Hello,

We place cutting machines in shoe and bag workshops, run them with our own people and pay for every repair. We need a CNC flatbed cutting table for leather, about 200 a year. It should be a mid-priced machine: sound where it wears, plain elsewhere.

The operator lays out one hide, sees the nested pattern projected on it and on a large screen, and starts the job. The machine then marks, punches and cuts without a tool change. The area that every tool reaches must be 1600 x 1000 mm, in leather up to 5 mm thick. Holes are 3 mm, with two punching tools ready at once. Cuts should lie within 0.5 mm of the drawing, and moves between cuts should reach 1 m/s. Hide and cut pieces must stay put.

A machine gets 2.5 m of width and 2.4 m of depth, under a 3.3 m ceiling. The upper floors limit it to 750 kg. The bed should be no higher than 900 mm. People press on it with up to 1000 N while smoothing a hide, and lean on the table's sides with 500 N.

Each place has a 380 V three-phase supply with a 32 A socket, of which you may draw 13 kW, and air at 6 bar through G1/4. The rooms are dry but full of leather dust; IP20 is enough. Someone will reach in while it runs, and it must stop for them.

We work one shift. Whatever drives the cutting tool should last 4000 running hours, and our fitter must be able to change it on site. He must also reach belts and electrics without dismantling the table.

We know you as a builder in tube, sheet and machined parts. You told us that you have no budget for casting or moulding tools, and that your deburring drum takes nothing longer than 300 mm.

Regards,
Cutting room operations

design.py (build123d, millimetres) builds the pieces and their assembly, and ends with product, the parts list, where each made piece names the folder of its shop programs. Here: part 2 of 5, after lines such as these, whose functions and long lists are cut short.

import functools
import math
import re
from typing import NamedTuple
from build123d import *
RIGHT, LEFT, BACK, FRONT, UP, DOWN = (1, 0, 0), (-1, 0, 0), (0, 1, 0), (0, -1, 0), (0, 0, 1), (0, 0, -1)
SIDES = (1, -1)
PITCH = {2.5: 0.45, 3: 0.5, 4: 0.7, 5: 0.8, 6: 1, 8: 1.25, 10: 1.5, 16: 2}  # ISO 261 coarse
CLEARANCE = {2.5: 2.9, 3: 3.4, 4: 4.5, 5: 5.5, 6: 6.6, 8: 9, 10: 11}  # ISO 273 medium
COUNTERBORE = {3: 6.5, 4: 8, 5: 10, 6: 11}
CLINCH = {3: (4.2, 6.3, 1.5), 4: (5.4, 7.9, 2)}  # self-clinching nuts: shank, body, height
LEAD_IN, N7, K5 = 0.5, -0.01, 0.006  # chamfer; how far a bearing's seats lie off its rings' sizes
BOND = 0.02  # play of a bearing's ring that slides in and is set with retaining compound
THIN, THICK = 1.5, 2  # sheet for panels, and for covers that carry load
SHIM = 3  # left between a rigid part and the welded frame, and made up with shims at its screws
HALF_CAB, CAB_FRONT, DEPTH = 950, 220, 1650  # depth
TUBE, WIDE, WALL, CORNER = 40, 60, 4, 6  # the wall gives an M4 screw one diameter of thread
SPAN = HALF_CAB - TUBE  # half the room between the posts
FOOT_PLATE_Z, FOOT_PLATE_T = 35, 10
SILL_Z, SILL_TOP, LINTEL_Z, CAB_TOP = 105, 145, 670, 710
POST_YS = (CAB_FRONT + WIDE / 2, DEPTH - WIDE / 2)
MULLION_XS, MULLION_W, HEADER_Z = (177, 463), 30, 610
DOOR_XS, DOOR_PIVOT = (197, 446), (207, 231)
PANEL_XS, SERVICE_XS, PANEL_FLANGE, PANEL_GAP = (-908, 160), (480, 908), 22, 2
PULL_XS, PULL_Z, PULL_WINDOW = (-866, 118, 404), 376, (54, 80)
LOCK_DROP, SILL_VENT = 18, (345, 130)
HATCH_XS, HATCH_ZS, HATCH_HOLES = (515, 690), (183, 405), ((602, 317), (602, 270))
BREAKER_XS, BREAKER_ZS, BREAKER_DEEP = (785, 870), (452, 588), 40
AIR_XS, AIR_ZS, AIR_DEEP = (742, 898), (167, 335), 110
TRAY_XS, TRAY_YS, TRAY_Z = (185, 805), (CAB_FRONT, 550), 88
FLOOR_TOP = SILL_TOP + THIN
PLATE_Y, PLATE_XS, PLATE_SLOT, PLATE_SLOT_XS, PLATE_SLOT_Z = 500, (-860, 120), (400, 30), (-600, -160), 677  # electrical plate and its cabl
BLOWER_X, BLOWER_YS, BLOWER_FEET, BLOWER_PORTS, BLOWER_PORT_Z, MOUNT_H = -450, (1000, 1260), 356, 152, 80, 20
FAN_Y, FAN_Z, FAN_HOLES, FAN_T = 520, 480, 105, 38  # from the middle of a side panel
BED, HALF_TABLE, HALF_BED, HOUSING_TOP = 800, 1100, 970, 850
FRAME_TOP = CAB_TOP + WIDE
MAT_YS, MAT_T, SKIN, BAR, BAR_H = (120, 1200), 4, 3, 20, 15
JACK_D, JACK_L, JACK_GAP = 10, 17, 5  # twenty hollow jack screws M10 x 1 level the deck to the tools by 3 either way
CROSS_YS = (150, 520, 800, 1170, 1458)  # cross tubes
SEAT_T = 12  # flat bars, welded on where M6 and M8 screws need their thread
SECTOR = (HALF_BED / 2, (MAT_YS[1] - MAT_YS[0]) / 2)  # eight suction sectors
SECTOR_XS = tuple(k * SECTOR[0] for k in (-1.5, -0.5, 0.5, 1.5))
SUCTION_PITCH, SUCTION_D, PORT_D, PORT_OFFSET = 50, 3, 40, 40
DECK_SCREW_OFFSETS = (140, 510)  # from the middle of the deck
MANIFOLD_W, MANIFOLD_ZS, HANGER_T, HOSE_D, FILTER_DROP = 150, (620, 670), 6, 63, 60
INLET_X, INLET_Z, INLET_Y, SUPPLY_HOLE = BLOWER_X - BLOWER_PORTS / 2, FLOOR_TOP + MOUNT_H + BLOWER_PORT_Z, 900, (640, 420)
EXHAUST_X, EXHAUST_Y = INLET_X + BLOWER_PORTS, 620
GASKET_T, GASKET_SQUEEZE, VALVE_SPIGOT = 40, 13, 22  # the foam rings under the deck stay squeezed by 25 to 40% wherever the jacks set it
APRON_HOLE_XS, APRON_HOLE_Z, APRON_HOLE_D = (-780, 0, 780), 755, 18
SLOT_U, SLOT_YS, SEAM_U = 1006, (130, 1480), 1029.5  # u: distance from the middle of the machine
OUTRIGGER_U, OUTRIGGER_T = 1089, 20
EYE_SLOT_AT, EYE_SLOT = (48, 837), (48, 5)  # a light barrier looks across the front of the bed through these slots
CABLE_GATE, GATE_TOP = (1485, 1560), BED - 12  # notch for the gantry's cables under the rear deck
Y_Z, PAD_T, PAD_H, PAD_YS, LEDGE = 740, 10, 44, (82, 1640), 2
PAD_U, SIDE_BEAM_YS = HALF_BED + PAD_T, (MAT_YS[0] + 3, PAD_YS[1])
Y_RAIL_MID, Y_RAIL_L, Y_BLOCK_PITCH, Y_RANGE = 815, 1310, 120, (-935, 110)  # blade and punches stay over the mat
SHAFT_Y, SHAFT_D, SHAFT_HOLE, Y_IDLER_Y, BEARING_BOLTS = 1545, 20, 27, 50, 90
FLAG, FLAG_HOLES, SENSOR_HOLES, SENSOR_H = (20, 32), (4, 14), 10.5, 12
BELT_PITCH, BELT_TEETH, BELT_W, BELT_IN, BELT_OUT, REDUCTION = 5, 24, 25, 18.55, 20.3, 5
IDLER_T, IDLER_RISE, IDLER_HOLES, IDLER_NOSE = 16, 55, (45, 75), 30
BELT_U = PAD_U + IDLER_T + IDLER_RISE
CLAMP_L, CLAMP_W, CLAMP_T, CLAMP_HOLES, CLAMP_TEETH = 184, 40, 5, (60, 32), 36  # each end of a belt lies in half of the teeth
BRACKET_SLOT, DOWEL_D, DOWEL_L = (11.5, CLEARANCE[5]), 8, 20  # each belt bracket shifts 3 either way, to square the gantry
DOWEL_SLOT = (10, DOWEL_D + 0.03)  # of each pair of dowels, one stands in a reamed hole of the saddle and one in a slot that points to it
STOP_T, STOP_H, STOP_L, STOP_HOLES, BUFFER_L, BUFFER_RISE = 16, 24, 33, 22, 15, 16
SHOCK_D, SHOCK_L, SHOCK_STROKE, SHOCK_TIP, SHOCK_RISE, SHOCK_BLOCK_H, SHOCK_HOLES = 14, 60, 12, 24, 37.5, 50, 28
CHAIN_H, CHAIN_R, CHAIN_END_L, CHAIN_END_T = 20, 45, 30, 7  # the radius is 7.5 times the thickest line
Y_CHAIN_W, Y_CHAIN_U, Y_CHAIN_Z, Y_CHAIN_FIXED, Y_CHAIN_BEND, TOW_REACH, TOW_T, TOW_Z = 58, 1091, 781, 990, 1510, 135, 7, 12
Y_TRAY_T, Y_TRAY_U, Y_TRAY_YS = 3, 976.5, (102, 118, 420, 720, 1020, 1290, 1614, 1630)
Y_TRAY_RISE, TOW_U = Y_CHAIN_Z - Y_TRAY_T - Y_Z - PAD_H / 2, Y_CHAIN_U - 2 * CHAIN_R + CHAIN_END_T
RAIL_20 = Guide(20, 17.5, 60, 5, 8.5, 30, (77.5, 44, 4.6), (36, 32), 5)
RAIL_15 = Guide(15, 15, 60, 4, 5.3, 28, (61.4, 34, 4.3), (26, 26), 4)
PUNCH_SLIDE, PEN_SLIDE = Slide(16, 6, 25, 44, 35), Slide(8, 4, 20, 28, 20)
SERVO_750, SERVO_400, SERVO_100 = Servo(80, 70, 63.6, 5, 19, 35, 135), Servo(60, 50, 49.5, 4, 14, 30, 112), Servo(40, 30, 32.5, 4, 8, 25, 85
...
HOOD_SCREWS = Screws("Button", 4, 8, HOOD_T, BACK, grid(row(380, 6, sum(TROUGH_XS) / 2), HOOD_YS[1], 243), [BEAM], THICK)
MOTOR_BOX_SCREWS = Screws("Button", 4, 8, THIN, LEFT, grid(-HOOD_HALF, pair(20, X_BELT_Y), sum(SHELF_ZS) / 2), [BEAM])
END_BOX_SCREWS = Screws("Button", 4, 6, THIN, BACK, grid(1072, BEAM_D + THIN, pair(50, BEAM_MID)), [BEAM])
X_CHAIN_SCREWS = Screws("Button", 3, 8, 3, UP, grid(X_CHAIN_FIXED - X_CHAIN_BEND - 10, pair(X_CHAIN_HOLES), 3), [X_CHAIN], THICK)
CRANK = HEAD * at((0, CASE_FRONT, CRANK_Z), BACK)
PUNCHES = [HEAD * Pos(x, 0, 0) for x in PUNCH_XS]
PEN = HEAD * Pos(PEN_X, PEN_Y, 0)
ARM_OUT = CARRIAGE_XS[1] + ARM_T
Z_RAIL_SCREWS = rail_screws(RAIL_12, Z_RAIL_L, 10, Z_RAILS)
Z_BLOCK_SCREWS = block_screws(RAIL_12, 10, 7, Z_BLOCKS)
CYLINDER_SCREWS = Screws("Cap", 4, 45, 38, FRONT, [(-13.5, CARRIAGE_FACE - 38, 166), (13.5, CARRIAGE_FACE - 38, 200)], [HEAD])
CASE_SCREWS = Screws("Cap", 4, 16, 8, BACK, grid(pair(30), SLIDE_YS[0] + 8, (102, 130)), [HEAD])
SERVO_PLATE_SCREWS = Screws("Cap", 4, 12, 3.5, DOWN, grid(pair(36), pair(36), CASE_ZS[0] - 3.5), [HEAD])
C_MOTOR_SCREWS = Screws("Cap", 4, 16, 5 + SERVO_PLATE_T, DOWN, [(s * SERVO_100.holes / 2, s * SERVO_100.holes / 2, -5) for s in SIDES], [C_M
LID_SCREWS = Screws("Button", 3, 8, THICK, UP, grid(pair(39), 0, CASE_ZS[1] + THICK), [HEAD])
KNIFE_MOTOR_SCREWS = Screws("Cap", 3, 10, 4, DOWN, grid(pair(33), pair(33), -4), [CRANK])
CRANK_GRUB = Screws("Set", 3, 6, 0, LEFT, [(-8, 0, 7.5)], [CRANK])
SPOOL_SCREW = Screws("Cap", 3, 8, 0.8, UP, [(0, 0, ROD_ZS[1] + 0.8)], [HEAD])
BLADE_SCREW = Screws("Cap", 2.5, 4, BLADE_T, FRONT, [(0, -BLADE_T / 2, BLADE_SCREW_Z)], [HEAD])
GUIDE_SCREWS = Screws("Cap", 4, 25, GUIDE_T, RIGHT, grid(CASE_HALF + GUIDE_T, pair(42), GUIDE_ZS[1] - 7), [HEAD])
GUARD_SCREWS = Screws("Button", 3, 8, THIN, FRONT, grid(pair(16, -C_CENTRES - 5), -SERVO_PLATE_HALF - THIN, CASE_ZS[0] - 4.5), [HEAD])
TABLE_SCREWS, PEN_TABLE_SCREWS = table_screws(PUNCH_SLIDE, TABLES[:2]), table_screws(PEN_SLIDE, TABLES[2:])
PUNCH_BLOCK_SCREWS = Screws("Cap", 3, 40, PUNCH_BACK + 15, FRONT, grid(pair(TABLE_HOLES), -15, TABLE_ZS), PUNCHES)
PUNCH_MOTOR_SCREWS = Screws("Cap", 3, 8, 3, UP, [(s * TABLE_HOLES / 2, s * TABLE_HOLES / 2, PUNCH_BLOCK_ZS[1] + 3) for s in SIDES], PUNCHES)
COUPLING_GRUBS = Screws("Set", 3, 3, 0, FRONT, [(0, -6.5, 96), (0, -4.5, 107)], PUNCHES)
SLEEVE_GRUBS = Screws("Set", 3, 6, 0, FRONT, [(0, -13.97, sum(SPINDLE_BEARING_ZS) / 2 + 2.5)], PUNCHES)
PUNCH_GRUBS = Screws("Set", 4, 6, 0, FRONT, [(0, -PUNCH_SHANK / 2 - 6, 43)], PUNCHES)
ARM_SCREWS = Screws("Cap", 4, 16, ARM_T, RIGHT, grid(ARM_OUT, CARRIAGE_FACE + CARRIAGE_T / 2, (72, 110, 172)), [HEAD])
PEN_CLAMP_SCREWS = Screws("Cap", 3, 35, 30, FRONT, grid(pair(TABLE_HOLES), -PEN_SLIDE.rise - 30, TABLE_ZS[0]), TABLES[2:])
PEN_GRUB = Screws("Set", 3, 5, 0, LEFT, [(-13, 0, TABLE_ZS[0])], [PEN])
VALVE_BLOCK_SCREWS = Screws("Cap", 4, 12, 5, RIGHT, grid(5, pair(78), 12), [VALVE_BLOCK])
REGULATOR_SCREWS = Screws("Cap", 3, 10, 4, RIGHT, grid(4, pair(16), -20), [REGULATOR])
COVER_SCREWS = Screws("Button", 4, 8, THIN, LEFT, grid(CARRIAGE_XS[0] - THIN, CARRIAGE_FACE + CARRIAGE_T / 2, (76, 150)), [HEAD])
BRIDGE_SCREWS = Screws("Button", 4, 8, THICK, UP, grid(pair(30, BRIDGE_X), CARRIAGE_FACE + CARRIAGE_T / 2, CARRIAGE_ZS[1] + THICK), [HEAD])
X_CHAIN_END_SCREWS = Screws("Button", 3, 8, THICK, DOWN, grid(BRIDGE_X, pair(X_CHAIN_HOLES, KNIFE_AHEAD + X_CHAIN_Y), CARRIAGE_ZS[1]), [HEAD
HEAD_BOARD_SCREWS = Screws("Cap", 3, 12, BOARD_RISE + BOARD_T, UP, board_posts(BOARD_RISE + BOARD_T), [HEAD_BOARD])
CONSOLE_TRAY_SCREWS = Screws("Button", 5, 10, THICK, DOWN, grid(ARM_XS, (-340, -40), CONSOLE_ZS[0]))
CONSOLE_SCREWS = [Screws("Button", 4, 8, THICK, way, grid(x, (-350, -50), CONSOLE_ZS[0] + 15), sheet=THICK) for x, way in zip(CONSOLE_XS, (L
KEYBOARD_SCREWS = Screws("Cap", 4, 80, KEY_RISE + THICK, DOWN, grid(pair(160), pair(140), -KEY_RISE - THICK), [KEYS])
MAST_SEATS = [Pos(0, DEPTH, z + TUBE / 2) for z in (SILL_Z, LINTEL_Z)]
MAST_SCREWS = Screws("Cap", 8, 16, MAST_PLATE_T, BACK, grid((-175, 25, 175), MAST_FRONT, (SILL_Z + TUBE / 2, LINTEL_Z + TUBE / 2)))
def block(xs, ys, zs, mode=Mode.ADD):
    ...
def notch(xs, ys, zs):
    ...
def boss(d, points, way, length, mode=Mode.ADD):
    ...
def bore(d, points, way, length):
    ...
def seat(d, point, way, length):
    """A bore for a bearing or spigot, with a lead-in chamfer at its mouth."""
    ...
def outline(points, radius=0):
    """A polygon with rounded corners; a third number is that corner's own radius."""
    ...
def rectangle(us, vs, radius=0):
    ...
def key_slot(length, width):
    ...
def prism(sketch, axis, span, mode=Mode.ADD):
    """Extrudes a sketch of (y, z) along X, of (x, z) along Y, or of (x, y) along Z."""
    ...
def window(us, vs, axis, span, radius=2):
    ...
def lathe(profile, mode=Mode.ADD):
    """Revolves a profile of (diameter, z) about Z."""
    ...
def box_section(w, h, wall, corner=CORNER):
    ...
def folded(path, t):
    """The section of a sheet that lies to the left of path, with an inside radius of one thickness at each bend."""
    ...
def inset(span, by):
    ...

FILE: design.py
def pan(xs, zs, y, deep, t):
    """A panel whose face lies at y, with a flange on each edge; deep < 0 folds them forward."""
    for axis, (a, b), span in (("Z", xs, zs), ("X", zs, xs)):
        path = [(a, y + deep), (a, y), (b, y), (b, y + deep)][:: 1 if deep > 0 else -1]
        prism(folded(path if axis == "Z" else [p[::-1] for p in path[::-1]], t), axis, inset(span, 2 * t))


def sink(seats, d, start, end):
    """Cuts a bore under each seat, from start to end below it."""
    with Locations(*[place * Pos(0, 0, -(start + end) / 2) for place in seats]):
        Cylinder(d / 2, end - start, mode=Mode.SUBTRACT)


def clear(*sets, place=HERE, sunk=0):
    """Clearance holes for these screws in the piece at place, counterbored as far as sunk above the heads' seats."""
    for s in sets:
        sink(s.seen_from(place), CLEARANCE[s.d], 0, s.grip + 0.01)
        if sunk:
            sink(s.seen_from(place), COUNTERBORE[s.d], -sunk, 0)


def tap(*sets, place=HERE, through=0):
    """Tapped holes for these screws: blind, two pitches past the tip and drilled two more, or through a wall so thick."""
    for s in sets:
        pitch, seats = PITCH[s.d], s.seen_from(place)
        if through:
            sink(seats, s.d, s.grip - 3 * (s.kind == "Set") - 0.01, s.grip + through + 0.01)
        else:
            sink(seats, s.d, s.grip - 0.01, s.length + 2 * pitch)
            sink(seats, s.d - pitch, s.grip, s.length + 4 * pitch)


def clinch(*sets, place=HERE):
    """Holes for the shanks of these screws' clinch nuts."""
    for s in sets:
        sink(s.seen_from(place), CLINCH[s.d][0], s.grip - 0.01, s.grip + s.sheet + 0.01)


def slots(screws, place, size, along):
    """Slots of this length and width in place of these screws' clearance holes."""
    for head in screws.seen_from(place):
        extrude(Plane(head.position, along, head.z_axis.direction) * key_slot(*size), -screws.grip, mode=Mode.SUBTRACT)


def pin_holes(pins, place, d, length):
    """Holes for the studs or dowels that stand at pins."""
    sink([place.inverse() * pin for pin in pins], d, -length, 0)


def thread(male, d, start, end, pitch=None):
    return {"male": male, "d": d, "pitch": pitch or PITCH[d], "from": list(start), "to": list(end)}


def threads(screws, place, reach=60, deep=None):
    """The tapped holes that a bought unit at place has for those of the screws that lie within reach of its origin."""
    along = lambda head, depth: [round(v, 3) for v in (head * Pos(0, 0, -depth)).position]
    end = screws.grip + deep if deep else screws.length + 2 * PITCH[screws.d]
    return [thread(False, screws.d, along(head, screws.grip), along(head, end)) for head in screws.seen_from(place) if head.position.length < reach]


# ======== Frame: square and rectangular tube, MIG welded, drilled and tapped afterwards; only its front shows ========
def make_post():
    with BuildPart() as post:
        prism(box_section(TUBE, WIDE, WALL), "Z", (FOOT_PLATE_Z + FOOT_PLATE_T, CAB_TOP))
        tap(SIDE_SCREWS, place=POSTS[0], through=WALL)
    return post.part


def make_foot_plate():
    with BuildPart() as plate:
        prism(rectangle(pair(TUBE), pair(WIDE), CORNER), "Z", (0, FOOT_PLATE_T))
        bore(16, [(0, 0, 0)], UP, FOOT_PLATE_T)  # M16 for the levelling foot
    return plate.part


def make_outrigger():
    """Stands out from a post and carries the side housing under its outer wall, where people lean on it."""
    with BuildPart() as bar:
        prism(rectangle(pair(TUBE), (OUTRIGGER_Z, OUTRIGGER_Z + OUTRIGGER_T)), "X", (TUBE / 2, OUTRIGGER_X + 8))
        clear(OUTRIGGER_SCREWS, place=POSTS[0])
    return bar.part


def make_front_sill():
    with BuildPart() as sill:
        prism(box_section(WIDE, TUBE, WALL), "X", pair(2 * SPAN))
        tap(TRAY_SCREWS, SERVICE_FOOT_SCREWS, PANEL_PINS, EARTH_SCREWS[2], place=FRONT_SILL, through=WALL)
        sink([FRONT_SILL.inverse() * at((SILL_VENT[0], CAB_FRONT, SILL_VENT[1]), FRONT)], 7, 0, WALL)  # lets the air out while the tube is welded shut
        sink([FRONT_SILL.inverse() * PIVOTS[0]], 6, 0, WALL)
    return sill.part


def make_front_lintel():
    with BuildPart() as lintel:
        prism(box_section(WIDE, TUBE, WALL), "X", pair(2 * SPAN))
        tap(CATCH_SCREWS, SERVICE_TOP_SCREWS, LINTEL_SCREWS, place=FRONT_LINTEL, through=WALL)
    return lintel.part


def make_rear_rail():
    with BuildPart() as rail:
        prism(box_section(WIDE, TUBE, WALL), "X", pair(2 * SPAN))
        tap(REAR_SCREWS, place=REAR_SILL, through=WALL)
    return rail.part


def make_mast_seat():
    with BuildPart() as bar:
        prism(rectangle((0, SEAT_T), pair(30)), "X", pair(MAST_PLATE_W))
        tap(MAST_SCREWS, place=MAST_SEATS[0], through=SEAT_T)
    return bar.part


def make_reducer_seat():
    with BuildPart() as bar:
        prism(rectangle((REDUCER_FOOT - SEAT_T, REDUCER_FOOT), pair(WIDE)), "X", pair(140))
        tap(REDUCER_SCREWS, place=Y_REDUCER, through=SEAT_T)
    return bar.part


def make_side_sill():
    with BuildPart() as sill:
        prism(box_section(TUBE, TUBE, WALL), "Y", pair(POST_YS[1] - POST_YS[0] - WIDE))
        tap(FLOOR_SCREWS, SIDE_SCREWS, place=SILLS[0], through=WALL)
    return sill.part


def make_plate_bearer():
    with BuildPart() as bearer:
        prism(box_section(TUBE, TUBE, WALL), "X", pair(2 * SPAN))
        tap(TRAY_SCREWS, PLATE_FOOT_SCREWS, COMPUTER_SCREWS, place=PLATE_BEARER, through=WALL)
    return bearer.part


def make_blower_bearer():
    with BuildPart() as bearer:
        prism(box_section(TUBE, TUBE, WALL + 1, 7.5), "X", pair(2 * SPAN))
        bore(8, grid(pair(BLOWER_FEET, BLOWER_X), 0, TUBE / 2), DOWN, WALL + 1)  # M8 for the rubber mounts, which only press on it
    return bearer.part


def make_mullion():
    with BuildPart() as mullion:
        prism(box_section(MULLION_W, WIDE, 2, 3), "Z", (SILL_TOP, LINTEL_Z))
    return mullion.part


def make_door_header():
    with BuildPart() as header:
        prism(box_section(WIDE, WIDE, WALL), "X", pair(MULLION_XS[1] - MULLION_XS[0] - MULLION_W))
        tap(CATCH_SCREWS, place=HEADER, through=WALL)
        sink([HEADER.inverse() * PIVOTS[1]], 6, 0, WALL)
    return header.part


def make_side_beam(side=0):
    with BuildPart() as beam:
        prism(box_section(WIDE, WIDE, WALL), "Y", SIDE_BEAM_YS)
        bore(SHAFT_HOLE, [(-WIDE / 2, SHAFT_Y, 0)], RIGHT, WIDE)
        tap(DECK_SCREWS, REAR_DECK_SCREWS, OUTER_SCREWS, place=SIDE_BEAMS[side], through=WALL)
    return beam.part


def make_left_side_beam():
    return make_side_beam(1)


def rail_ledge(side):
    """The spans of the ledge that a Y rail is pushed down on."""
    return pair(Y_RAIL_L), sorted(-SIDES[side] * v / 2 for v in (RAIL_20.width, PAD_H)), (0, LEDGE)


def make_rail_pad(side=0):
    """Bright flat bar, welded along the side beam and then milled flat; it seats the rail on its ledge, the stops, the idler and the shaft's bearing."""
    place = Y_RAILS[side]
    with BuildPart() as pad:
        prism(rectangle(pair(PAD_H), (-PAD_T, 0)), "X", [y - Y_RAIL_MID for y in PAD_YS])
        block(*rail_ledge(side))
        bore(SHAFT_HOLE, [(SHAFT_Y - Y_RAIL_MID, 0, 0)], DOWN, PAD_T)
        tap(Y_RAIL_SCREWS, Y_STOP_SCREWS, Y_IDLER_SCREWS, BEARING_SCREWS, place=place, through=PAD_T)
        if side:
            tap(Y_SENSOR_SCREWS, Y_TRAY_SCREWS, place=place)
    return pad.part


def make_left_rail_pad():
    return make_rail_pad(1)


def make_cross_tube(place=CROSS_TUBES[2], *screws):
    with BuildPart() as tube:
        prism(box_section(WIDE, WIDE, WALL), "X", pair(2 * SPAN))
        tap(DECK_SCREWS, *screws, place=place, through=WALL)
    return tube.part


def make_front_tube():
    return make_cross_tube(CROSS_TUBES[0], APRON_SCREWS)


def make_plate_tube():
    return make_cross_tube(CROSS_TUBES[1], PLATE_TOP_SCREWS)


def make_reducer_tube():
    return make_cross_tube(CROSS_TUBES[4], REAR_DECK_SCREWS)


def make_console_arm():
    with BuildPart() as arm:
        prism(rectangle(pair(TUBE), pair(20)), "Y", (CONSOLE_FRONT + 20, CAB_FRONT))
        tap(CONSOLE_TRAY_SCREWS, place=CONSOLE_ARMS[0])
    return arm.part


def make_manifold():
    high = MANIFOLD_ZS[1] - MANIFOLD_ZS[0]
    with BuildPart() as manifold:
        prism(box_section(MANIFOLD_W, high, WALL), "X", pair(2 * (SPAN - HANGER_T)))
        bore(PORT_D, grid(SECTOR_XS, pair(2 * PORT_OFFSET), high / 2), DOWN, WALL)
        bore(HOSE_D - 8, [(INLET_X, 0, -high / 2)], UP, WALL)
        tap(VALVE_SCREWS, place=MANIFOLD, through=WALL)
    return manifold.part


def make_manifold_hanger():
    """Closes an end of the manifold and hangs it from the side beam."""
    with BuildPart() as hanger:
        prism(rectangle(pair(MANIFOLD_W + 14), (MANIFOLD_ZS[0] - 7, FRAME_TOP - 12), 6), "X", (SPAN - HANGER_T, SPAN))
    return hanger.part


def make_manifold_spigot():
    with BuildPart() as spigot:
        lathe([(HOSE_D - 8, 0), (HOSE_D, 0), (HOSE_D, 1 - FILTER_DROP), (HOSE_D - 2, -FILTER_DROP), (HOSE_D - 8, -FILTER_DROP)])  # M63 x 1.5 for the filter
    return spigot.part


# ======== Cabinet panels ========
def make_floor():
    with BuildPart() as floor:
        prism(rectangle(pair(2 * SPAN + 56), inset(POST_YS, WIDE / 2 + 2), 5), "Z", (SILL_TOP, FLOOR_TOP))
        clear(FLOOR_SCREWS, PLATE_FOOT_SCREWS, COMPUTER_SCREWS)
        bore(9, [mount.position for mount in MOUNTS], DOWN, THIN)
        bore(25.2, [GLAND.position], DOWN, THIN)  # for the M25 gland: the mains come up from the tray
        bore(HOSE_D + 7, [(EXHAUST_X, EXHAUST_Y, FLOOR_TOP)], DOWN, THIN)  # the blower's hot air leaves here
    return floor.part


def make_lintel_cover():
    """Shuts the cabinet between the lintel and the table's front tube."""
    with BuildPart() as cover:
        prism(rectangle(pair(2 * SPAN - 4), (CROSS_YS[0] + WIDE / 2 + 1, CAB_FRONT + WIDE - 5), 3), "Z", (CAB_TOP, CAB_TOP + THIN))
        bore(14, [place.position for place in GROMMETS], UP, THIN)
        clear(LINTEL_SCREWS)
    return cover.part


def make_cable_tray():
    (x0, x1), (y0, y1) = TRAY_XS, TRAY_YS
    with BuildPart() as tray:
        prism(folded([(x0 - 24, SILL_Z - THIN), (x0, SILL_Z - THIN), (x0, TRAY_Z), (x1, TRAY_Z), (x1, SILL_Z - THIN), (x1 + 24, SILL_Z - THIN)], THIN), "Y", (y0 + 2 * THIN, y1))
        prism(folded([(y0, SILL_Z), (y0, TRAY_Z), (y1, TRAY_Z)], THIN), "X", inset(TRAY_XS, 2 * THIN))
        clear(TRAY_SCREWS)
    return tray.part


def vents(middles, z, count, long):
    with BuildSketch() as sketch:
        with Locations(*[(u, v) for u in middles for v in row(12, count, z)]):
            SlotOverall(long, 6)
    return sketch.sketch


def make_side_panel():
    half, out = (POST_YS[1] - POST_YS[0]) / 2, HALF_CAB + THIN
    with BuildPart() as panel:
        prism(rectangle(pair(2 * half + 36), (SILL_Z + 6, OUTRIGGER_Z - 6), 4), "X", (HALF_CAB, out))
        prism(folded([(out, OUTRIGGER_Z - 12), (out, CAB_TOP - 4), (out - 22, CAB_TOP - 4)], THIN), "Y", pair(2 * half - WIDE - 8))
        prism(vents(pair(2 * FAN_Y), FAN_Z, 8, 90), "X", (HALF_CAB, out), Mode.SUBTRACT)
        clear(SIDE_SCREWS, FAN_SCREWS, place=FLANKS[0])
    return panel.part


def make_rear_panel():
    with BuildPart() as panel:
        prism(rectangle(pair(728), (SILL_Z + 6, CAB_TOP - 6), 4), "Y", (0, THIN))
        prism(vents(row(200, 3), 440, 22, 150), "Y", (0, THIN), Mode.SUBTRACT)
        clear(REAR_SCREWS, place=REAR_PANELS[0])
    return panel.part


def pull_window(x):
    window(pair(PULL_WINDOW[0], x), pair(PULL_WINDOW[1], PULL_Z), "Y", (0, THIN))


def make_front_panel():
    """Stands on two pins and is locked by key at both pulls; unlocked, two magnets keep it up until it is tilted out."""
    with BuildPart() as panel:
        pan(PANEL_XS, (SILL_TOP, LINTEL_Z - PANEL_GAP), 0, PANEL_FLANGE, THIN)
        for x in PULL_XS[:2]:
            pull_window(x)
        pin_holes(PANEL_PINS.seats, FACE, 9, THIN)
        sink([FACE.inverse() * EARTH_STUDS[0]], 5, 0, THIN)
    return panel.part


def make_door():
    zs = inset((SILL_TOP, HEADER_Z), PANEL_GAP)
    with BuildPart() as door:
        pan(DOOR_XS, zs, 0, PANEL_FLANGE, THIN)
        pull_window(PULL_XS[2])
        sink([FACE.inverse() * EARTH_STUDS[1]], 5, 0, THIN)
        bore(8.3, [(DOOR_PIVOT[0], DOOR_PIVOT[1] - CAB_FRONT, zs[0])], UP, zs[1] - zs[0])
    return door.part


def make_service_panel():
    with BuildPart() as panel:
        pan(SERVICE_XS, (SILL_TOP, LINTEL_Z - SHIM), 0, PANEL_FLANGE, THIN)
        for xs, zs in ((BREAKER_XS, BREAKER_ZS), (AIR_XS, AIR_ZS), (inset(HATCH_XS, 20), inset(HATCH_ZS, 20))):
            window(xs, zs, "Y", (0, THIN))
        clear(SERVICE_FOOT_SCREWS, SERVICE_TOP_SCREWS, place=FACE)
        clinch(HATCH_SCREWS, place=FACE)
    return panel.part


def make_hatch():
    with BuildPart() as hatch:
        prism(rectangle(HATCH_XS, HATCH_ZS, 3), "Y", (-THIN, 0))
        bore(16, [(x, 0, z) for x, z in HATCH_HOLES], FRONT, THIN)
        clear(HATCH_SCREWS, place=FACE)
    return hatch.part


def make_breaker_recess():
    with BuildPart() as recess:
        pan(inset(BREAKER_XS, -THIN), inset(BREAKER_ZS, -THIN), BREAKER_DEEP + THIN, -BREAKER_DEEP, THIN)
        window(pair(44, sum(BREAKER_XS) / 2), pair(30, BREAKER.position.Z), "Y", (BREAKER_DEEP, BREAKER_DEEP + THIN))  # for the leads
        clinch(BREAKER_SCREWS, place=FACE)
    return recess.part


def make_air_recess():
    with BuildPart() as recess:
        pan(inset(AIR_XS, -THIN), inset(AIR_ZS, -THIN), AIR_DEEP + THIN, -AIR_DEEP, THIN)
        window(pair(44, AIR_UNIT.position.X), pair(20, AIR_UNIT.position.Z), "Y", (AIR_DEEP, AIR_DEEP + THIN))  # for the tubes
        clinch(AIR_SCREWS, place=FACE)
        clear(EARTH_SCREWS[1], place=FACE)
    return recess.part


def make_electrical_plate():
    back = PLATE_Y + 42
    with BuildPart() as plate:
        prism(folded([(back, CAB_TOP - SHIM), (PLATE_Y, CAB_TOP - SHIM), (PLATE_Y, FLOOR_TOP), (back, FLOOR_TOP)], THICK), "X", PLATE_XS)
        for x in PLATE_SLOT_XS:
            window(pair(PLATE_SLOT[0], x), pair(PLATE_SLOT[1], PLATE_SLOT_Z), "Y", (PLATE_Y, PLATE_Y + THICK), 10)
        clear(PLATE_FOOT_SCREWS, PLATE_TOP_SCREWS, EARTH_SCREWS[0])
        clinch(UNIT_SCREWS, DIN_SCREWS, CABINET_BOARD_SCREWS)
    return plate.part


def make_valve_board():
    """Eight low-side outputs at 24 V: one board works the zone valves, one the head's valves and motors, so the first leaves its motor sockets empty."""
    with BuildPart() as board:
        prism(rectangle(pair(BOARD), pair(BOARD), 2), "Z", (0, BOARD_T))
        bore(3.2, board_posts(0), UP, BOARD_T)
    return board.part


# ======== Vacuum deck: skins, bars and cores bonded on a flat table ========
def jack_holes(place, d=JACK_D):
    sink(DECK_SCREWS.seen_from(place), d, -BAR_H, JACK_L)


def make_deck_skin():
    with BuildPart() as skin:
        prism(rectangle(pair(2 * HALF_BED), pair(2 * SECTOR[1])), "Z", (0, SKIN))
        bore(PORT_D, grid(SECTOR_XS, pair(2 * PORT_OFFSET), 0), UP, SKIN)
        jack_holes(DECK, CLEARANCE[JACK_D])
    return skin.part


def make_edge_bar():
    with BuildPart() as bar:
        prism(rectangle(pair(BAR), pair(BAR_H)), "Y", pair(2 * SECTOR[1]))
        jack_holes(EDGE_BARS[0])
        tap(INNER_SCREWS[0], place=EDGE_BARS[0])
    return bar.part


def make_long_bar():
    with BuildPart() as bar:
        prism(rectangle(pair(BAR), pair(BAR_H)), "X", pair(2 * (HALF_BED - BAR)))
    return bar.part


def make_short_bar():
    with BuildPart() as bar:
        prism(rectangle(pair(BAR), pair(BAR_H)), "Y", (BAR / 2, SECTOR[1] - BAR))
        jack_holes(SHORT_BARS[0])
    return bar.part


def make_sector_plate(notches=(12, 12)):
    with BuildPart() as plate:
        prism(rectangle(pair(SECTOR[0]), pair(SECTOR[1])), "Z", (0, SKIN))
        with GridLocations(SUCTION_PITCH, SUCTION_PITCH, 9, 10):
            Cylinder(SUCTION_D / 2, 3 * SKIN, mode=Mode.SUBTRACT)
        for x, wide in zip(pair(SECTOR[0]), notches):  # ways in for the key to the jacks; they end on the bars, so no air passes
            for y in DECK_SCREW_OFFSETS:
                window(pair(wide, x), pair(11, y - SECTOR[1] / 2), "Z", (0, SKIN), 5)
    return plate.part


def make_edge_sector_plate():
    return make_sector_plate((12, 32))


def make_valve_gasket():
    """Closed-cell foam between a zone valve and the deck, at its free length: the deck squeezes it by GASKET_SQUEEZE."""
    with BuildPart() as gasket:
        lathe([(PORT_D, 0), (56, 0), (56, GASKET_T), (PORT_D, GASKET_T)])
    return gasket.part


def make_mat():
    with BuildPart() as mat:
        prism(rectangle(pair(2 * HALF_BED - 1), inset(MAT_YS, 0.5), 2), "Z", (0, MAT_T))
    return mat.part


# ======== Table covers ========
def make_apron():
    back = MAT_YS[0]
    with BuildPart() as apron:
        prism(folded([(back, APRON_HOLE_Z - 10), (back, BED), (0, BED), (0, CAB_TOP), (20, CAB_TOP)], THICK), "X", pair(2 * HALF_BED - 1))
        bore(APRON_HOLE_D, grid(APRON_HOLE_XS, 0, APRON_HOLE_Z), BACK, THICK)  # for the key
        clear(APRON_SCREWS)
    return apron.part


def make_joint_strap():
    with BuildPart() as strap:
        prism(rectangle(pair(56), pair(22), 3), "Y", (0, THICK))
        clinch(STRAP_SCREWS, place=STRAPS[0])
    return strap.part

def make_rear_deck():
    ys, skirt = (MAT_YS[1], DEPTH), FRAME_TOP + 4
    with BuildPart() as deck:
        prism(folded([(HALF_BED, skirt), (HALF_BED, BED), (-HALF_BED, BED), (-HALF_BED, skirt)], THICK), "Y", inset(ys, 2 * THICK))
        prism(folded([(ys[1], CAB_TOP + 2), (ys[1], BED), (ys[0], BED), (ys[0], skirt)], THICK), "X", pair(2 * HALF_BED - 4 * THICK))
        window(CABLE_GATE, (FRAME_TOP - 10, GATE_TOP), "X", (-HALF_BED, THICK - HALF_BED))
        sink(REAR_STOPS, 22.3, 0, THICK)  # IEC 60947-5-1 mounting holes
        clear(REAR_DECK_SCREWS)
        clinch(*SKIRT_SCREWS)
    return deck.part


def make_inner_cover(side=0):
    """The wall beside the bed, and the top of the housing as far as the slot."""
    s, low, edge = SIDES[side], CAB_TOP - THICK, SEAM_U - 0.5
    with BuildPart() as cover:
        prism(folded([(edge, HOUSING_TOP), (HALF_BED, HOUSING_TOP), (HALF_BED, FRAME_TOP + 3)], THICK), "Y", inset((0, DEPTH), 2 * THICK + 0.5))
        prism(folded([(DEPTH, low), (DEPTH, HOUSING_TOP), (0, HOUSING_TOP), (0, low)], THICK), "X", (HALF_BED + 2 * THICK, edge))
        for ys in ((0, THICK), (DEPTH - THICK, DEPTH)):
            block((HALF_BED, edge), ys, (low, HOUSING_TOP - 3 * THICK))
        window((SLOT_U, edge + 10), SLOT_YS, "Z", (HOUSING_TOP - THICK, HOUSING_TOP), 4)
        prism(Pos(*EYE_SLOT_AT) * key_slot(*EYE_SLOT), "X", (HALF_BED, HALF_BED + THICK), Mode.SUBTRACT)
        pin_holes(EYE_STUDS[:2], HERE, 3, THICK)
        if s < 0:
            mirror(about=Plane.YZ, mode=Mode.REPLACE)
            window(CABLE_GATE, (FRAME_TOP - 10, GATE_TOP), "X", (-HALF_BED - THICK, -HALF_BED))
        slots(INNER_SCREWS[side], HERE, (10.5, CLEARANCE[4]), UP)  # the deck is levelled behind them
        clear(SKIRT_SCREWS[side], STRAP_SCREWS)
    return cover.part


def make_left_inner_cover():
    return make_inner_cover(1)


def make_outer_cover():
    low, edge, ys = CAB_TOP - THICK, SEAM_U + 0.5, pair(DEPTH)
    with BuildPart() as cover:
        prism(folded([(HALF_CAB + 2, low), (HALF_TABLE, low), (HALF_TABLE, HOUSING_TOP), (edge, HOUSING_TOP)], THICK), "Y", inset(ys, 2 * THICK + 0.5))
        prism(folded([(edge, ys[0]), (HALF_TABLE, ys[0]), (HALF_TABLE, ys[1]), (edge, ys[1])], THICK), "Z", inset((low, HOUSING_TOP), 2 * THICK))
        for end in ((ys[0], ys[0] + THICK), (ys[1] - THICK, ys[1])):
            block((edge, HALF_TABLE - 3 * THICK), end, (low, HOUSING_TOP))
        clear(OUTER_SCREWS, place=OUTER_COVERS[0])
        for place in OUTER_COVERS:  # it fits either side
            clinch(OUTRIGGER_SCREWS, place=place)
    return cover.part


# ======== Console ========
def make_console_tray():
    (x0, x1), z = inset(CONSOLE_XS, THICK), CONSOLE_ZS[0]
    with BuildPart() as tray:
        prism(folded([(x0, z + 24), (x0, z), (x1, z), (x1, z + 24)], THICK), "Y", (CONSOLE_FRONT + THICK + 0.5, -0.5))
        clear(CONSOLE_TRAY_SCREWS, KEYBOARD_SCREWS)
        clinch(*CONSOLE_SCREWS)
    return tray.part


def make_console_top():
    (x0, x1), (z0, z1) = CONSOLE_XS, CONSOLE_ZS
    with BuildPart() as top:
        prism(folded([(x1, z0), (x1, z1), (x0, z1), (x0, z0)], THICK), "Y", (CONSOLE_FRONT + 2 * THICK + 0.5, -0.5))
        prism(folded([(-0.5, z1), (CONSOLE_FRONT, z1), (CONSOLE_FRONT, z0)], THICK), "X", inset(CONSOLE_XS, 2 * THICK))
        block(CONSOLE_XS, (CONSOLE_FRONT, CONSOLE_FRONT + THICK), (z0, z1 - 3 * THICK))
        window(pair(KEYBOARD[0] + 4, KEYBOARD_AT[0]), pair(KEYBOARD[1] + 4, KEYBOARD_AT[1]), "Z", (z1 - THICK, z1), 4)
        bore(22.3, [(*xy, z1) for xy in (STOP_AT, LAMP_AT, *START_ATS)], DOWN, THICK)  # IEC 60947-5-1 mounting holes
        bore(12.2, [(*xy, z1) for xy in (GREEN_AT, *JOG_ATS)], DOWN, THICK)
        clear(*CONSOLE_SCREWS)
    return top.part


# ======== Y drive ========
KEY_US, KEY_L, KEY_W, KEY_DEEP = (-BELT_U + 2, 0, BELT_U - 2), 25, 6, 3.5
SHAFT_L = 2 * BELT_U + 50


def make_cross_shaft():
    with BuildPart() as shaft:
        boss(SHAFT_D, [(-SHAFT_L / 2, 0, 0)], RIGHT, SHAFT_L)
        for u in KEY_US:  # DIN 6885 keyways
            prism(Pos(u, 0) * key_slot(KEY_L, KEY_W), "Z", (SHAFT_D / 2 - KEY_DEEP, SHAFT_D), Mode.SUBTRACT)
    return shaft.part


def make_shock_block():
    with BuildPart() as stop:
        prism(rectangle((-STOP_T, 0), pair(PAD_H), 2), "Z", (0, SHOCK_BLOCK_H))
        clear(Y_STOP_SCREWS, place=Y_STOPS[0], sunk=SHOCK_BLOCK_H)
        bore(SHOCK_D, [(0, 0, SHOCK_RISE)], LEFT, STOP_T)  # M14 x 1.5 for the shock absorber
    return stop.part


def make_idler_plate():
    """The idler's stud slides in the slot; the draw screw in the nose tensions the belt."""
    with BuildPart() as plate:
        prism(rectangle((-IDLER_NOSE, IDLER_HOLES[1] + 15), pair(PAD_H), 3), "Z", (0, IDLER_T))
        prism(key_slot(28, 16.2), "Z", (0, IDLER_T), Mode.SUBTRACT)
        clear(Y_IDLER_SCREWS, place=Y_IDLERS[0], sunk=IDLER_T)
        clear(DRAW_SCREWS, place=Y_IDLERS[0])
    return plate.part


def make_idler_stud():
    shoulder, end = IDLER_RISE - 16, IDLER_RISE + 15.5
    with BuildPart() as stud:
        lathe([(0, -30), (8, -30), (10, -29), (10, -15), (15, -15), (16, -14.5), (16, 0), (28, 0), (28, 4), (20, 8), (20, shoulder - 2), (16, shoulder), (11.98, shoulder), (11.98, end - 0.5), (11, end), (0, end)])
        tap(IDLER_END_SCREWS, place=STUDS[0])
        bore(6, [(-8, 0, -IDLER_T / 2)], RIGHT, 16)  # M6 for the draw screw
    return stud.part


def make_chain_tray():
    """The left leg runs in its slot; its lip keeps it from sagging on the belt below."""
    inner, outer, zs = -HALF_BED - THICK - 0.5, -HALF_TABLE + THICK + 1, (Y_CHAIN_Z - Y_TRAY_T, Y_CHAIN_Z)
    with BuildPart() as tray:
        prism(folded([(inner, Y_CHAIN_Z), (outer, Y_CHAIN_Z), (outer, Y_CHAIN_Z - 18)], Y_TRAY_T), "Y", (Y_TRAY_YS[0] - 8, Y_TRAY_YS[-1] + 8))
        window((-LEG_OUT - 4, 5 - LEG_U), pair(Y_RAIL_L - 10, Y_RAIL_MID), "Z", zs, 4)
        window((4 - Y_CHAIN_U, 22 - Y_CHAIN_U), (Y_CHAIN_FIXED - 95, Y_CHAIN_FIXED - 8), "Z", zs, 6)  # the cables come up here
        window((inner - 13, inner + 10), inset(CABLE_GATE, -8), "Z", zs, 4)
        clear(Y_TRAY_SCREWS)
        tap(Y_CHAIN_SCREWS, Y_TIE_SCREWS, through=Y_TRAY_T)
    return tray.part


# ======== Beam ========
def beam_section():
    """Hollow profile: 5 walls, 8 under the rails, a 10 floor and a boss in each corner."""
    (z0, z1), d = BEAM_ZS, BEAM_D
    outside = [(0, z0), (d, z0), (d, z1), (0, z1)]
    inside = [(8, z0 + 14), (16, z0 + 14), (16, z0 + 10), (d - 14, z0 + 10), (d - 14, z0 + 14), (d - 5, z0 + 18), (d - 5, z1 - 14), (d - 14, z1 - 14), (d - 14, z1 - 5), (14, z1 - 5), (14, z1 - 14),
              (8, z1 - 14), (8, z1 - 36), (5, z1 - 39), (5, z0 + 39), (8, z0 + 36)]
    return outside, inside


def rail_seats():
    wide = RAIL_15.width + 1
    return [Pos(X_RAIL_MID, z + 0.5) * key_slot(X_RAIL_L + wide, wide) for z in X_RAIL_ZS]


def make_beam():
    outside, inside = beam_section()
    with BuildPart() as beam:
        prism(outline(outside), "X", BEAM_XS)
        prism(outline(inside), "X", BEAM_XS, Mode.SUBTRACT)
        for groove in rail_seats():
            prism(groove, "Y", (0, RAIL_SEAT), Mode.SUBTRACT)
        tap(X_RAIL_SCREWS, place=BEAM, through=8 - RAIL_SEAT)
        pin_holes(BEAM_DOWELS, BEAM, DOWEL_D, DOWEL_L)
        tap(BEAM_SCREWS, place=BEAM, through=10)
        tap(X_IDLER_SCREWS, TROUGH_SCREWS, EARTH_SCREWS[3], place=BEAM, through=14)
        tap(END_BOX_SCREWS, place=BEAM, through=5)
        tap(X_STOP_SCREWS, X_SENSOR_SCREWS, X_TIE_SCREWS, END_PLATE_SCREWS, place=BEAM)
    return beam.part


def make_stop_block():
    """Low enough for the carriage and its cover to pass in front of it."""
    with BuildPart() as stop:
        prism(rectangle((-STOP_T, 0), pair(STOP_L), 2), "Z", (0, STOP_H))
        clear(X_STOP_SCREWS, place=X_STOPS[0], sunk=STOP_H)
        bore(4, [(0, 0, BUFFER_RISE)], LEFT, STOP_T)  # M4 for the buffer
    return stop.part


def make_beam_leg():
    z, wide, top = Y_Z - BED, Y_BLOCK_PITCH / 2 + 30, SADDLE_W / 2
    half = [(wide, z - 25), (wide, z + 34), (top, z + 64, 20), (top, LEG_TOP, 2)]
    with BuildPart() as leg:
        prism(outline(half + [(-p[0], *p[1:]) for p in half[::-1]], 5), "X", (LEG_U, LEG_OUT))
        clear(Y_BLOCK_SCREWS, place=LEGS[0], sunk=LEG_T)
        tap(BRACKET_SCREWS, TOW_SCREWS, FLAG_SCREWS[0], EYE_SCREWS, place=LEGS[1], through=LEG_T)
        tap(SADDLE_SCREWS, place=LEGS[0])
        floors = lifted(LEG_DOWELS[:2], -1.5)
        pin_holes(floors, LEGS[0], DOWEL_D, DOWEL_L)
        with Locations(*[LEGS[0].inverse() * floor for floor in floors]):
            Cone(0, DOWEL_D / 2, 0.3 * DOWEL_D, align=(Align.CENTER, Align.CENTER, Align.MAX), mode=Mode.SUBTRACT)
    return leg.part


def make_saddle():
    with BuildPart() as saddle:
        prism(rectangle(SADDLE_US, pair(SADDLE_W), 3), "Z", (LEG_TOP, BEAM_ZS[0]))
        clear(SADDLE_SCREWS, place=LEGS[0], sunk=SADDLE_T)
        clear(BEAM_SCREWS, place=LEGS[0])
        for dowels in (LEG_DOWELS[2:], BEAM_DOWELS):
            in_hole, in_slot = ((LEGS[1].inverse() * pin).position for pin in dowels)
            bore(DOWEL_D, [(in_hole.X, in_hole.Y, LEG_TOP)], UP, SADDLE_T)
            prism(Pos(in_slot.X, in_slot.Y) * Rot(0, 0, 90) * key_slot(*DOWEL_SLOT), "Z", (LEG_TOP, BEAM_ZS[0]), Mode.SUBTRACT)
    return saddle.part


def make_belt_bracket():  # aluminium angle 50 x 30 x 4
    z = Y_Z - BED - BELT_OUT - 4
    with BuildPart() as bracket:
        prism(outline([(LEG_OUT, z), (LEG_OUT + 50, z), (LEG_OUT + 50, z + 4), (LEG_OUT + 4, z + 4), (LEG_OUT + 4, z + 30), (LEG_OUT, z + 30)]), "Y", pair(CLAMP_L))
        slots(BRACKET_SCREWS, LEGS[0], BRACKET_SLOT, BACK)
        clear(Y_CLAMP_SCREWS, place=LEGS[0])
    return bracket.part


def make_tow_block():  # reaches back from the leg, and takes the drag chain's moving end along
    out, end = LEG_OUT + TOW_T, -TOW_REACH - CHAIN_END_L
    with BuildPart() as tow:
        prism(outline([(LEG_OUT, 20), (LEG_OUT, -TOW_REACH, 12), (TOW_U, -TOW_REACH), (TOW_U, end), (out, end), (out, 20)], 2), "Z", pair(32, TOW_Z))
        clear(TOW_SCREWS, Y_CHAIN_END_SCREWS, place=LEGS[1])
    return tow.part


def make_sensor_flag():  # steel, for the inductive sensors to see at 2 mm
    with BuildPart() as flag:
        prism(rectangle(pair(FLAG[0]), (0, FLAG[1]), 2), "Z", (0, THICK))
        clear(FLAG_SCREWS[0], place=FLAGS[0])
    return flag.part


def make_end_plate():
    with BuildPart() as plate:
        prism(rectangle((0, BEAM_D), BEAM_ZS, 2), "X", (END_X, BEAM_XS[0]))
        prism(Pos(X_BELT_Y + BELT_OUT - 1, BEAM_MID) * Rot(0, 0, 90) * key_slot(BELT_W + 14, 14), "X", (END_X, BEAM_XS[0]), Mode.SUBTRACT)  # the belt's return run
        clear(END_PLATE_SCREWS, place=BEAM)
        clear(SHELF_SCREWS, place=BEAM, sunk=END_PLATE_T)
    return plate.part


def make_motor_shelf():
    with BuildPart() as shelf:
        prism(rectangle((THIN - HOOD_HALF, END_X), (X_BELT_Y - 30, 52), 3), "Z", SHELF_ZS)
        seat(40, (X_PULLEY_X, X_BELT_Y, SHELF_ZS[0]), UP, 10)  # centres the reducer
        clear(X_REDUCER_SCREWS, place=BEAM)
        tap(MOTOR_BOX_SCREWS, SHELF_SCREWS, place=BEAM)
    return shelf.part


def make_trough():  # carries the drag chain behind the beam
    back = HOOD_YS[1] - HOOD_T
    with BuildPart() as trough:
        prism(folded([(BEAM_D + THICK, BEAM_ZS[0] + 6), (BEAM_D + THICK, TROUGH_Z - THICK), (back, TROUGH_Z - THICK), (back, HOOD_ZS[1] - 5)], THICK), "X", TROUGH_XS)
        slots(TROUGH_SCREWS, BEAM, TROUGH_SLOT, RIGHT)
        clinch(HOOD_SCREWS, X_CHAIN_SCREWS, place=BEAM)
    return trough.part


def make_beam_hood():
    (y0, y1), (z0, z1) = HOOD_YS, HOOD_ZS
    with BuildPart() as hood:
        prism(folded([(y1, z0 + 4), (y1, z1), (y0, z1), (y0, z0)], HOOD_T), "X", pair(2 * HOOD_HALF))
        clear(HOOD_SCREWS, place=BEAM)
    return hood.part


def make_motor_box():
    front, back, zs = HOOD_YS[0], 215, (HOUSING_TOP - BED + 4, HOOD_ZS[0] - 4)
    with BuildPart() as box:
        prism(folded([(END_X, back), (-HOOD_HALF, back), (-HOOD_HALF, front), (-LEG_OUT + 3, front)], THIN), "Z", zs)
        prism(Pos(*MOTOR_BOX_SLOT) * Rot(0, 0, 90) * key_slot(38, 6), "Y", (front, front + THIN), Mode.SUBTRACT)
        prism(Pos((-HOOD_HALF - LEG_OUT) / 2 + 2, BOX_SEAM_Z) * key_slot(64, 2), "Y", (front, front + THIN), Mode.SUBTRACT)
        clear(MOTOR_BOX_SCREWS, place=BEAM)
    return box.part


def make_end_box():
    front, back, (z0, z1), start = X_BELT_Y - PAD_H / 2 - 3, BEAM_D + THIN, END_BOX_ZS, BEAM_XS[1] + 2
    with BuildPart() as box:
        prism(folded([(start, front), (END_BOX_X, front), (END_BOX_X, back), (TROUGH_XS[1] + 10, back)], THIN), "Z", (z0, z1 - 2 * THIN))
        prism(folded([(END_BOX_X, z0), (END_BOX_X, z1), (start, z1)], THIN), "Y", inset((front, back), 2 * THIN))
        prism(Pos((start + END_BOX_X) / 2 - 1, BOX_SEAM_Z) * key_slot(58, 2), "Y", (front, front + THIN), Mode.SUBTRACT)
        clear(END_BOX_SCREWS, place=BEAM)
    return box.part


# ======== Head ========
def make_carriage_plate():
    with BuildPart() as plate:
        prism(rectangle(CARRIAGE_XS, CARRIAGE_ZS, 3), "Y", (CARRIAGE_FACE, CARRIAGE_BACK))
        clear(X_BLOCK_SCREWS, place=HEAD, sunk=CARRIAGE_T)
        clear(SPACER_SCREWS, place=HEAD)
        tap(Z_RAIL_SCREWS, CYLINDER_SCREWS, HEAD_BOARD_SCREWS, TABLE_SCREWS, FLAG_SCREWS[1], place=HEAD, through=CARRIAGE_T)
        tap(ARM_SCREWS, COVER_SCREWS, BRIDGE_SCREWS, place=HEAD)
    return plate.part


def make_belt_spacer():  # it is screwed to the clamp on the belt first, and the carriage then to it
    xs = pair(CLAMP_L, CARRIAGE_MID)
    with BuildPart() as spacer:
        prism(rectangle(xs, pair(CLAMP_W, BEAM_MID), 2), "Y", (SPACER_BACK - SPACER_T, SPACER_BACK))
        block(xs, (CARRIAGE_BACK, SPACER_BACK - SPACER_T), pair(SPACER_RIB, BEAM_MID))
        clear(X_CLAMP_SCREWS, place=HEAD)
        tap(SPACER_SCREWS, place=HEAD, through=SPACER_BACK - CARRIAGE_BACK)
    return spacer.part


def make_cable_bridge():  # reaches over the beam and takes the drag chain's moving end along
    with BuildPart() as bridge:
        prism(rectangle(pair(46, BRIDGE_X), (CARRIAGE_FACE - 1, KNIFE_AHEAD + X_CHAIN_Y + X_CHAIN_W / 2), 4), "Z", (CARRIAGE_ZS[1], CARRIAGE_ZS[1] + THICK))
        clear(BRIDGE_SCREWS, X_CHAIN_END_SCREWS, place=HEAD)
    return bridge.part


def make_knife_slide():
    with BuildPart() as slide:
        prism(rectangle(pair(2 * SLIDE_HALF), SLIDE_ZS, 3), "Y", SLIDE_YS)
        clear(Z_BLOCK_SCREWS, CASE_SCREWS, place=HEAD, sunk=14)
        bore(6, [(0, CYLINDER_Y, SLIDE_ZS[1])], DOWN, 15)  # M6 for the cylinder's rod, which sets the blade's depth by 3 either way
        bore(5, [(0, CYLINDER_Y, SLIDE_ZS[1])], DOWN, 17)
    return slide.part


def make_knife_housing():
    with BuildPart() as housing:
        prism(rectangle(pair(2 * CASE_HALF), (CASE_FRONT, SLIDE_YS[0]), 2), "Z", CASE_ZS)
        bore(CHAMBER_D, [(0, 0, CASE_ZS[0])], UP, CASE_ZS[1] - CASE_ZS[0])
        seat(32 + N7, (0, 0, CASE_ZS[0]), UP, 14)  # for two bearings 6804
        seat(CRANK_BEARING[1], (0, CASE_FRONT, CRANK_Z), BACK, CRANK_BEARING_Z + CRANK_BEARING[2])  # for bearing 6901, its sleeve and the motor's spigot
        bore(21, [(0, CASE_FRONT, CRANK_Z)], BACK, -CASE_FRONT)
        bore(4, [(0, CASE_FRONT, HOME_Z)], BACK, -CASE_FRONT)  # M4 x 0.5 for the home sensor
        tap(CASE_SCREWS, SERVO_PLATE_SCREWS, LID_SCREWS, KNIFE_MOTOR_SCREWS, GUIDE_SCREWS, place=HEAD)
    return housing.part


def make_knife_lid():  # spool and roller are greased under it
    with BuildPart() as lid:
        prism(rectangle(pair(2 * CASE_HALF), pair(40), 3), "Z", (CASE_ZS[1], CASE_ZS[1] + THICK))
        clear(LID_SCREWS, place=HEAD)
    return lid.part


def make_servo_plate():
    """Keeps the steering bearings in and carries the steering servo, which slides in its slots to tension the belt."""
    zs = (CASE_ZS[0] - SERVO_PLATE_T, CASE_ZS[0])
    with BuildPart() as plate:
        prism(rectangle((-C_CENTRES - 24, CASE_HALF), pair(2 * SERVO_PLATE_HALF), 3), "Z", zs)
        bore(CHAMBER_D, [(0, 0, zs[0])], UP, SERVO_PLATE_T)
        prism(Pos(-C_CENTRES, 0) * key_slot(SERVO_100.spigot + 2 * C_TAKE_UP, SERVO_100.spigot + 0.1), "Z", zs, Mode.SUBTRACT)
        slots(C_MOTOR_SCREWS, HEAD, (CLEARANCE[4] + 2 * C_TAKE_UP, CLEARANCE[4]), RIGHT)
        clear(SERVO_PLATE_SCREWS, place=HEAD, sunk=SERVO_PLATE_T)
        tap(GUARD_SCREWS, place=HEAD)
    return plate.part


def make_belt_guard():  # keeps fingers and offcuts out of the steering belt
    y, top = SERVO_PLATE_HALF + THIN, CASE_ZS[0] - 0.5
    with BuildPart() as guard:
        prism(folded([(-y, top), (-y, GUARD_Z), (y + 0.5, GUARD_Z), (y + 0.5, top)], THIN), "X", (-C_CENTRES - 21, CASE_HALF + 4))
        window((-18, 2 * CASE_HALF), pair(36), "Z", (GUARD_Z, GUARD_Z + THIN), 17)
        clear(GUARD_SCREWS, place=HEAD)
    return guard.part


def make_steering_tube():
    """The slots steer the rod by its pin; the flat on the collar, milled with them, shows the home sensor the blade's heading."""
    (z0, z1), shoulder = TUBE_ZS, CASE_ZS[0] + 14
    with BuildPart() as tube:
        lathe([(12, z0), (STEER_D - 1.6, z0), (STEER_D, z0 + 0.8), (STEER_D, CASE_ZS[0] - 1), (STEER_D + K5, CASE_ZS[0]), (STEER_D + K5, shoulder), (COLLAR_D, shoulder), (COLLAR_D, z1 - 0.5), (COLLAR_D - 1, z1), (12, z1)])
        prism(Pos(0, DRIVE_PIN_Z) * Rot(0, 0, 90) * key_slot(*DRIVE_SLOT), "X", pair(STEER_D), Mode.SUBTRACT)
        for across, zs in TUBE_FLATS:
            notch(pair(COLLAR_D), (-COLLAR_D, -across), zs)
    return tube.part


def make_steering_spacer():
    with BuildPart() as spacer:
        lathe([(STEER_D + 0.1, C_BELT_Z + 6), (COLLAR_D, C_BELT_Z + 6), (COLLAR_D, CASE_ZS[0]), (STEER_D + 0.1, CASE_ZS[0])])
    return spacer.part


def make_presser_foot():
    """Glides on the hide, sprung and without turning, and strips it off the blade; the blade's screw stays in reach above it."""
    z0, z1 = FOOT_ZS
    with BuildPart() as foot:
        prism(outline([(-16, -16, 15), (FOOT_ROD_X + 7, -16), (FOOT_ROD_X + 7, 16), (-16, 16, 15)], 5), "Z", (z1 - FOOT_T, z1))
        lathe([(0, z0), (SOLE_D - 2 * SOLE_EDGE, z0), (SOLE_D, z0 + SOLE_EDGE), (SOLE_D, z1 - FOOT_T), (0, z1 - FOOT_T)])
        bore(10, [(0, 0, z0)], UP, z1 - z0)
        bore(4, grid(FOOT_ROD_X, pair(FOOT_ROD_PITCH), z1), DOWN, FOOT_T)  # M4 for its rods
    return foot.part


def make_foot_guide():
    with BuildPart() as guide:
        prism(rectangle((CASE_HALF, CASE_HALF + GUIDE_T), pair(52), 2), "Z", GUIDE_ZS)
        bore(FOOT_ROD_D, grid(FOOT_ROD_X, pair(FOOT_ROD_PITCH), GUIDE_ZS[0]), UP, GUIDE_ZS[1] - GUIDE_ZS[0])
        clear(GUIDE_SCREWS, place=HEAD)
    return guide.part


def make_foot_spring():
    return make_pen_spring(FOOT_SPRING_D, GUIDE_ZS[0] - FOOT_ZS[1])


def make_knife_rod():
    (z0, z1), d, neck = ROD_ZS, ROD_D - 0.04, SPOOL_BORE - 0.03
    with BuildPart() as rod:
        lathe([(0, z0), (d - 0.8, z0), (d, z0 + 0.4), (d, SPOOL_ZS[0]), (neck, SPOOL_ZS[0]), (neck, z1 - 0.4), (neck - 0.8, z1), (0, z1)])
        notch(pair(ROD_D), (-ROD_D, BLADE_T / 2), (z0, BLADE_SEAT_Z))  # the blade's seat
        bore(3, [(-ROD_D / 2, 0, DRIVE_PIN_Z)], RIGHT, ROD_D)
        tap(BLADE_SCREW, place=HEAD, through=ROD_D / 2)
        tap(SPOOL_SCREW, place=HEAD)
    return rod.part


def make_spool():
    """Hardened, ground and greased; the crank's roller runs between its flanges, and it swivels on the rod, so that this is free to steer."""
    (z0, z1), (low, high) = SPOOL_ZS, pair(GROOVE_W, CRANK_Z)
    with BuildPart() as spool:
        lathe([(SPOOL_BORE, z0), (10, z0), (20, z0 + 1.5), (20, low), (9, low), (9, high), (20, high), (20, z1 - 1.5), (10, z1), (SPOOL_BORE, z1)])
    return spool.part


def make_crank():
    """z runs from the motor's face toward the rod. The flat on its collar balances the roller and half of the rod."""
    z, d = CRANK_BEARING_Z, CRANK_BEARING[0] + K5
    with BuildPart() as crank:
        lathe([(0, 12), (5, 12), (5, 3), (19, 3), (20, 3.5), (20, z - 1), (15, z - 1), (15, z), (d, z), (d, 19.5), (11, 20), (0, 20)])
        notch((CRANK_FLAT, 10), pair(20), (3, z))
        for across, high in CRANK_PIN:
            boss(across, [(THROW, 0, 20)], UP, high)
        tap(CRANK_GRUB, place=CRANK, through=6)
    return crank.part


def make_crank_sleeve():  # the motor's spigot clamps the crank's bearing through it, so that motor, crank and roller draw out as one
    d = CRANK_BEARING[1] - 0.04
    with BuildPart() as sleeve:
        lathe([(21, 2), (d, 2), (d, CRANK_BEARING_Z), (21, CRANK_BEARING_Z)])
        sink(CRANK_GRUB.seen_from(CRANK), 4.5, -5, 0)  # for the key
    return sleeve.part

def make_punch_block():
    z0, z1 = PUNCH_BLOCK_ZS
    with BuildPart() as punch_block:
        prism(rectangle(pair(TABLE_W), (-15, PUNCH_BACK), 2), "Z", PUNCH_BLOCK_ZS)
        seat(PUNCH_SPIGOT, (0, 0, z1), DOWN, z1 - z0)  # for the motor's spigot
        seat(16 + BOND, (0, 0, z0), UP, SPINDLE_BEARING_ZS[1] + 5 - z0)  # the spindle slides in with its two bearings 688; a set screw holds the sleeve between them, and the shoulder takes the punch's thrust
        tap(SLEEVE_GRUBS, place=PUNCHES[0], through=7)
        sink(COUPLING_GRUBS.seen_from(PUNCHES[0]), 4.5, -12, 0)  # for the key
        clear(PUNCH_BLOCK_SCREWS, place=PUNCHES[0])
        tap(PUNCH_MOTOR_SCREWS, place=PUNCHES[0])
    return punch_block.part


def make_punch_spindle():
    z, top = PUNCH_BLOCK_ZS[0], SPINDLE_FLAT[1]
    with BuildPart() as spindle:
        lathe([(PUNCH_SHANK, 36), (15, 36), (20, 40), (20, z - 3), (18, z - 2), (10.5, z - 2), (10.5, SPINDLE_BEARING_ZS[0]), (8 + K5, SPINDLE_BEARING_ZS[0]), (8 + K5, top - 0.5), (7, top), (0, top), (0, SLUG_Z), (SLUG_BORE, SLUG_Z), (SLUG_BORE, PUNCH_ZS[1]), (PUNCH_SHANK, PUNCH_ZS[1])])  # the punch stands on the last shoulder
        bore(SLUG_EXIT, [(-10, 0, SLUG_Z)], RIGHT, 20)  # the slugs fly out here
        notch(pair(8), (-5, -3.5), SPINDLE_FLAT)  # flat for the coupling's screw
        tap(PUNCH_GRUBS, place=PUNCHES[0], through=8)
    return spindle.part


def make_punch_coupling():
    z0, z1 = COUPLING_ZS
    with BuildPart() as coupling:
        lathe([(8.05, z0), (10.5, z0), (10.5, z0 + 1), (13.5, z0 + 2.5), (13.5, z1), (4.02, z1), (4.02, 101), (8.05, 101)])
        tap(COUPLING_GRUBS, place=PUNCHES[0], through=4)
    return coupling.part


def make_pen_arm():
    with BuildPart() as arm:
        prism(outline([(ARM_FRONT, CARRIAGE_ZS[0]), (CARRIAGE_BACK, CARRIAGE_ZS[0]), (CARRIAGE_BACK, 210), (0, 210), (ARM_FRONT, 168)], 3), "X", (CARRIAGE_XS[1], ARM_OUT))
        clear(ARM_SCREWS, place=HEAD)
        tap(PEN_TABLE_SCREWS, VALVE_BLOCK_SCREWS, REGULATOR_SCREWS, place=HEAD, through=ARM_T)
    return arm.part


def make_pen_clamp():
    face, zs = CARRIAGE_XS[1] - PEN_SLIDE.rise - PEN_X, pair(12, TABLE_ZS[0])
    with BuildPart() as clamp:
        prism(rectangle((face - 30, face), pair(TABLE_W), 2), "Z", zs)
        seat(16.1, (0, 0, zs[1]), DOWN, 12)
        clear(PEN_CLAMP_SCREWS, place=PEN)
        tap(PEN_GRUB, place=PEN, through=7)
    return clamp.part


def make_pen_barrel():
    (z0, z1), shoulder = BARREL_ZS, TABLE_ZS[0] + 6
    with BuildPart() as barrel:
        lathe([(8.2, z0), (13, z0), (16, z0 + 4), (16, shoulder), (BARREL_D, shoulder), (BARREL_D, z1 - 1), (BARREL_D - 2, z1), (16, z1), (16, z1 - 12), (14.5, z1 - 12), (14.5, 86), (8.2, 86)])  # M16 x 1.5 for the cap
    return barrel.part


def make_pen_cap():
    z = BARREL_ZS[1]
    with BuildPart() as cap:
        lathe([(0, z + 7), (12, z + 7), (20, z + 4), (20, z), (13.8, z), (13.8, z - 2.5), (16, z - 2.5), (16, z - 7), (14, z - 8), (8.4, z - 8), (8.4, z - 2), (0, z - 2)])
    return cap.part


def make_pen_spring(d=SPRING_D, length=SPRING_L):
    with BuildPart() as spring:
        lathe([(d - 2 * SPRING_WIRE, 0), (d, 0), (d, length), (d - 2 * SPRING_WIRE, length)])
    return spring.part
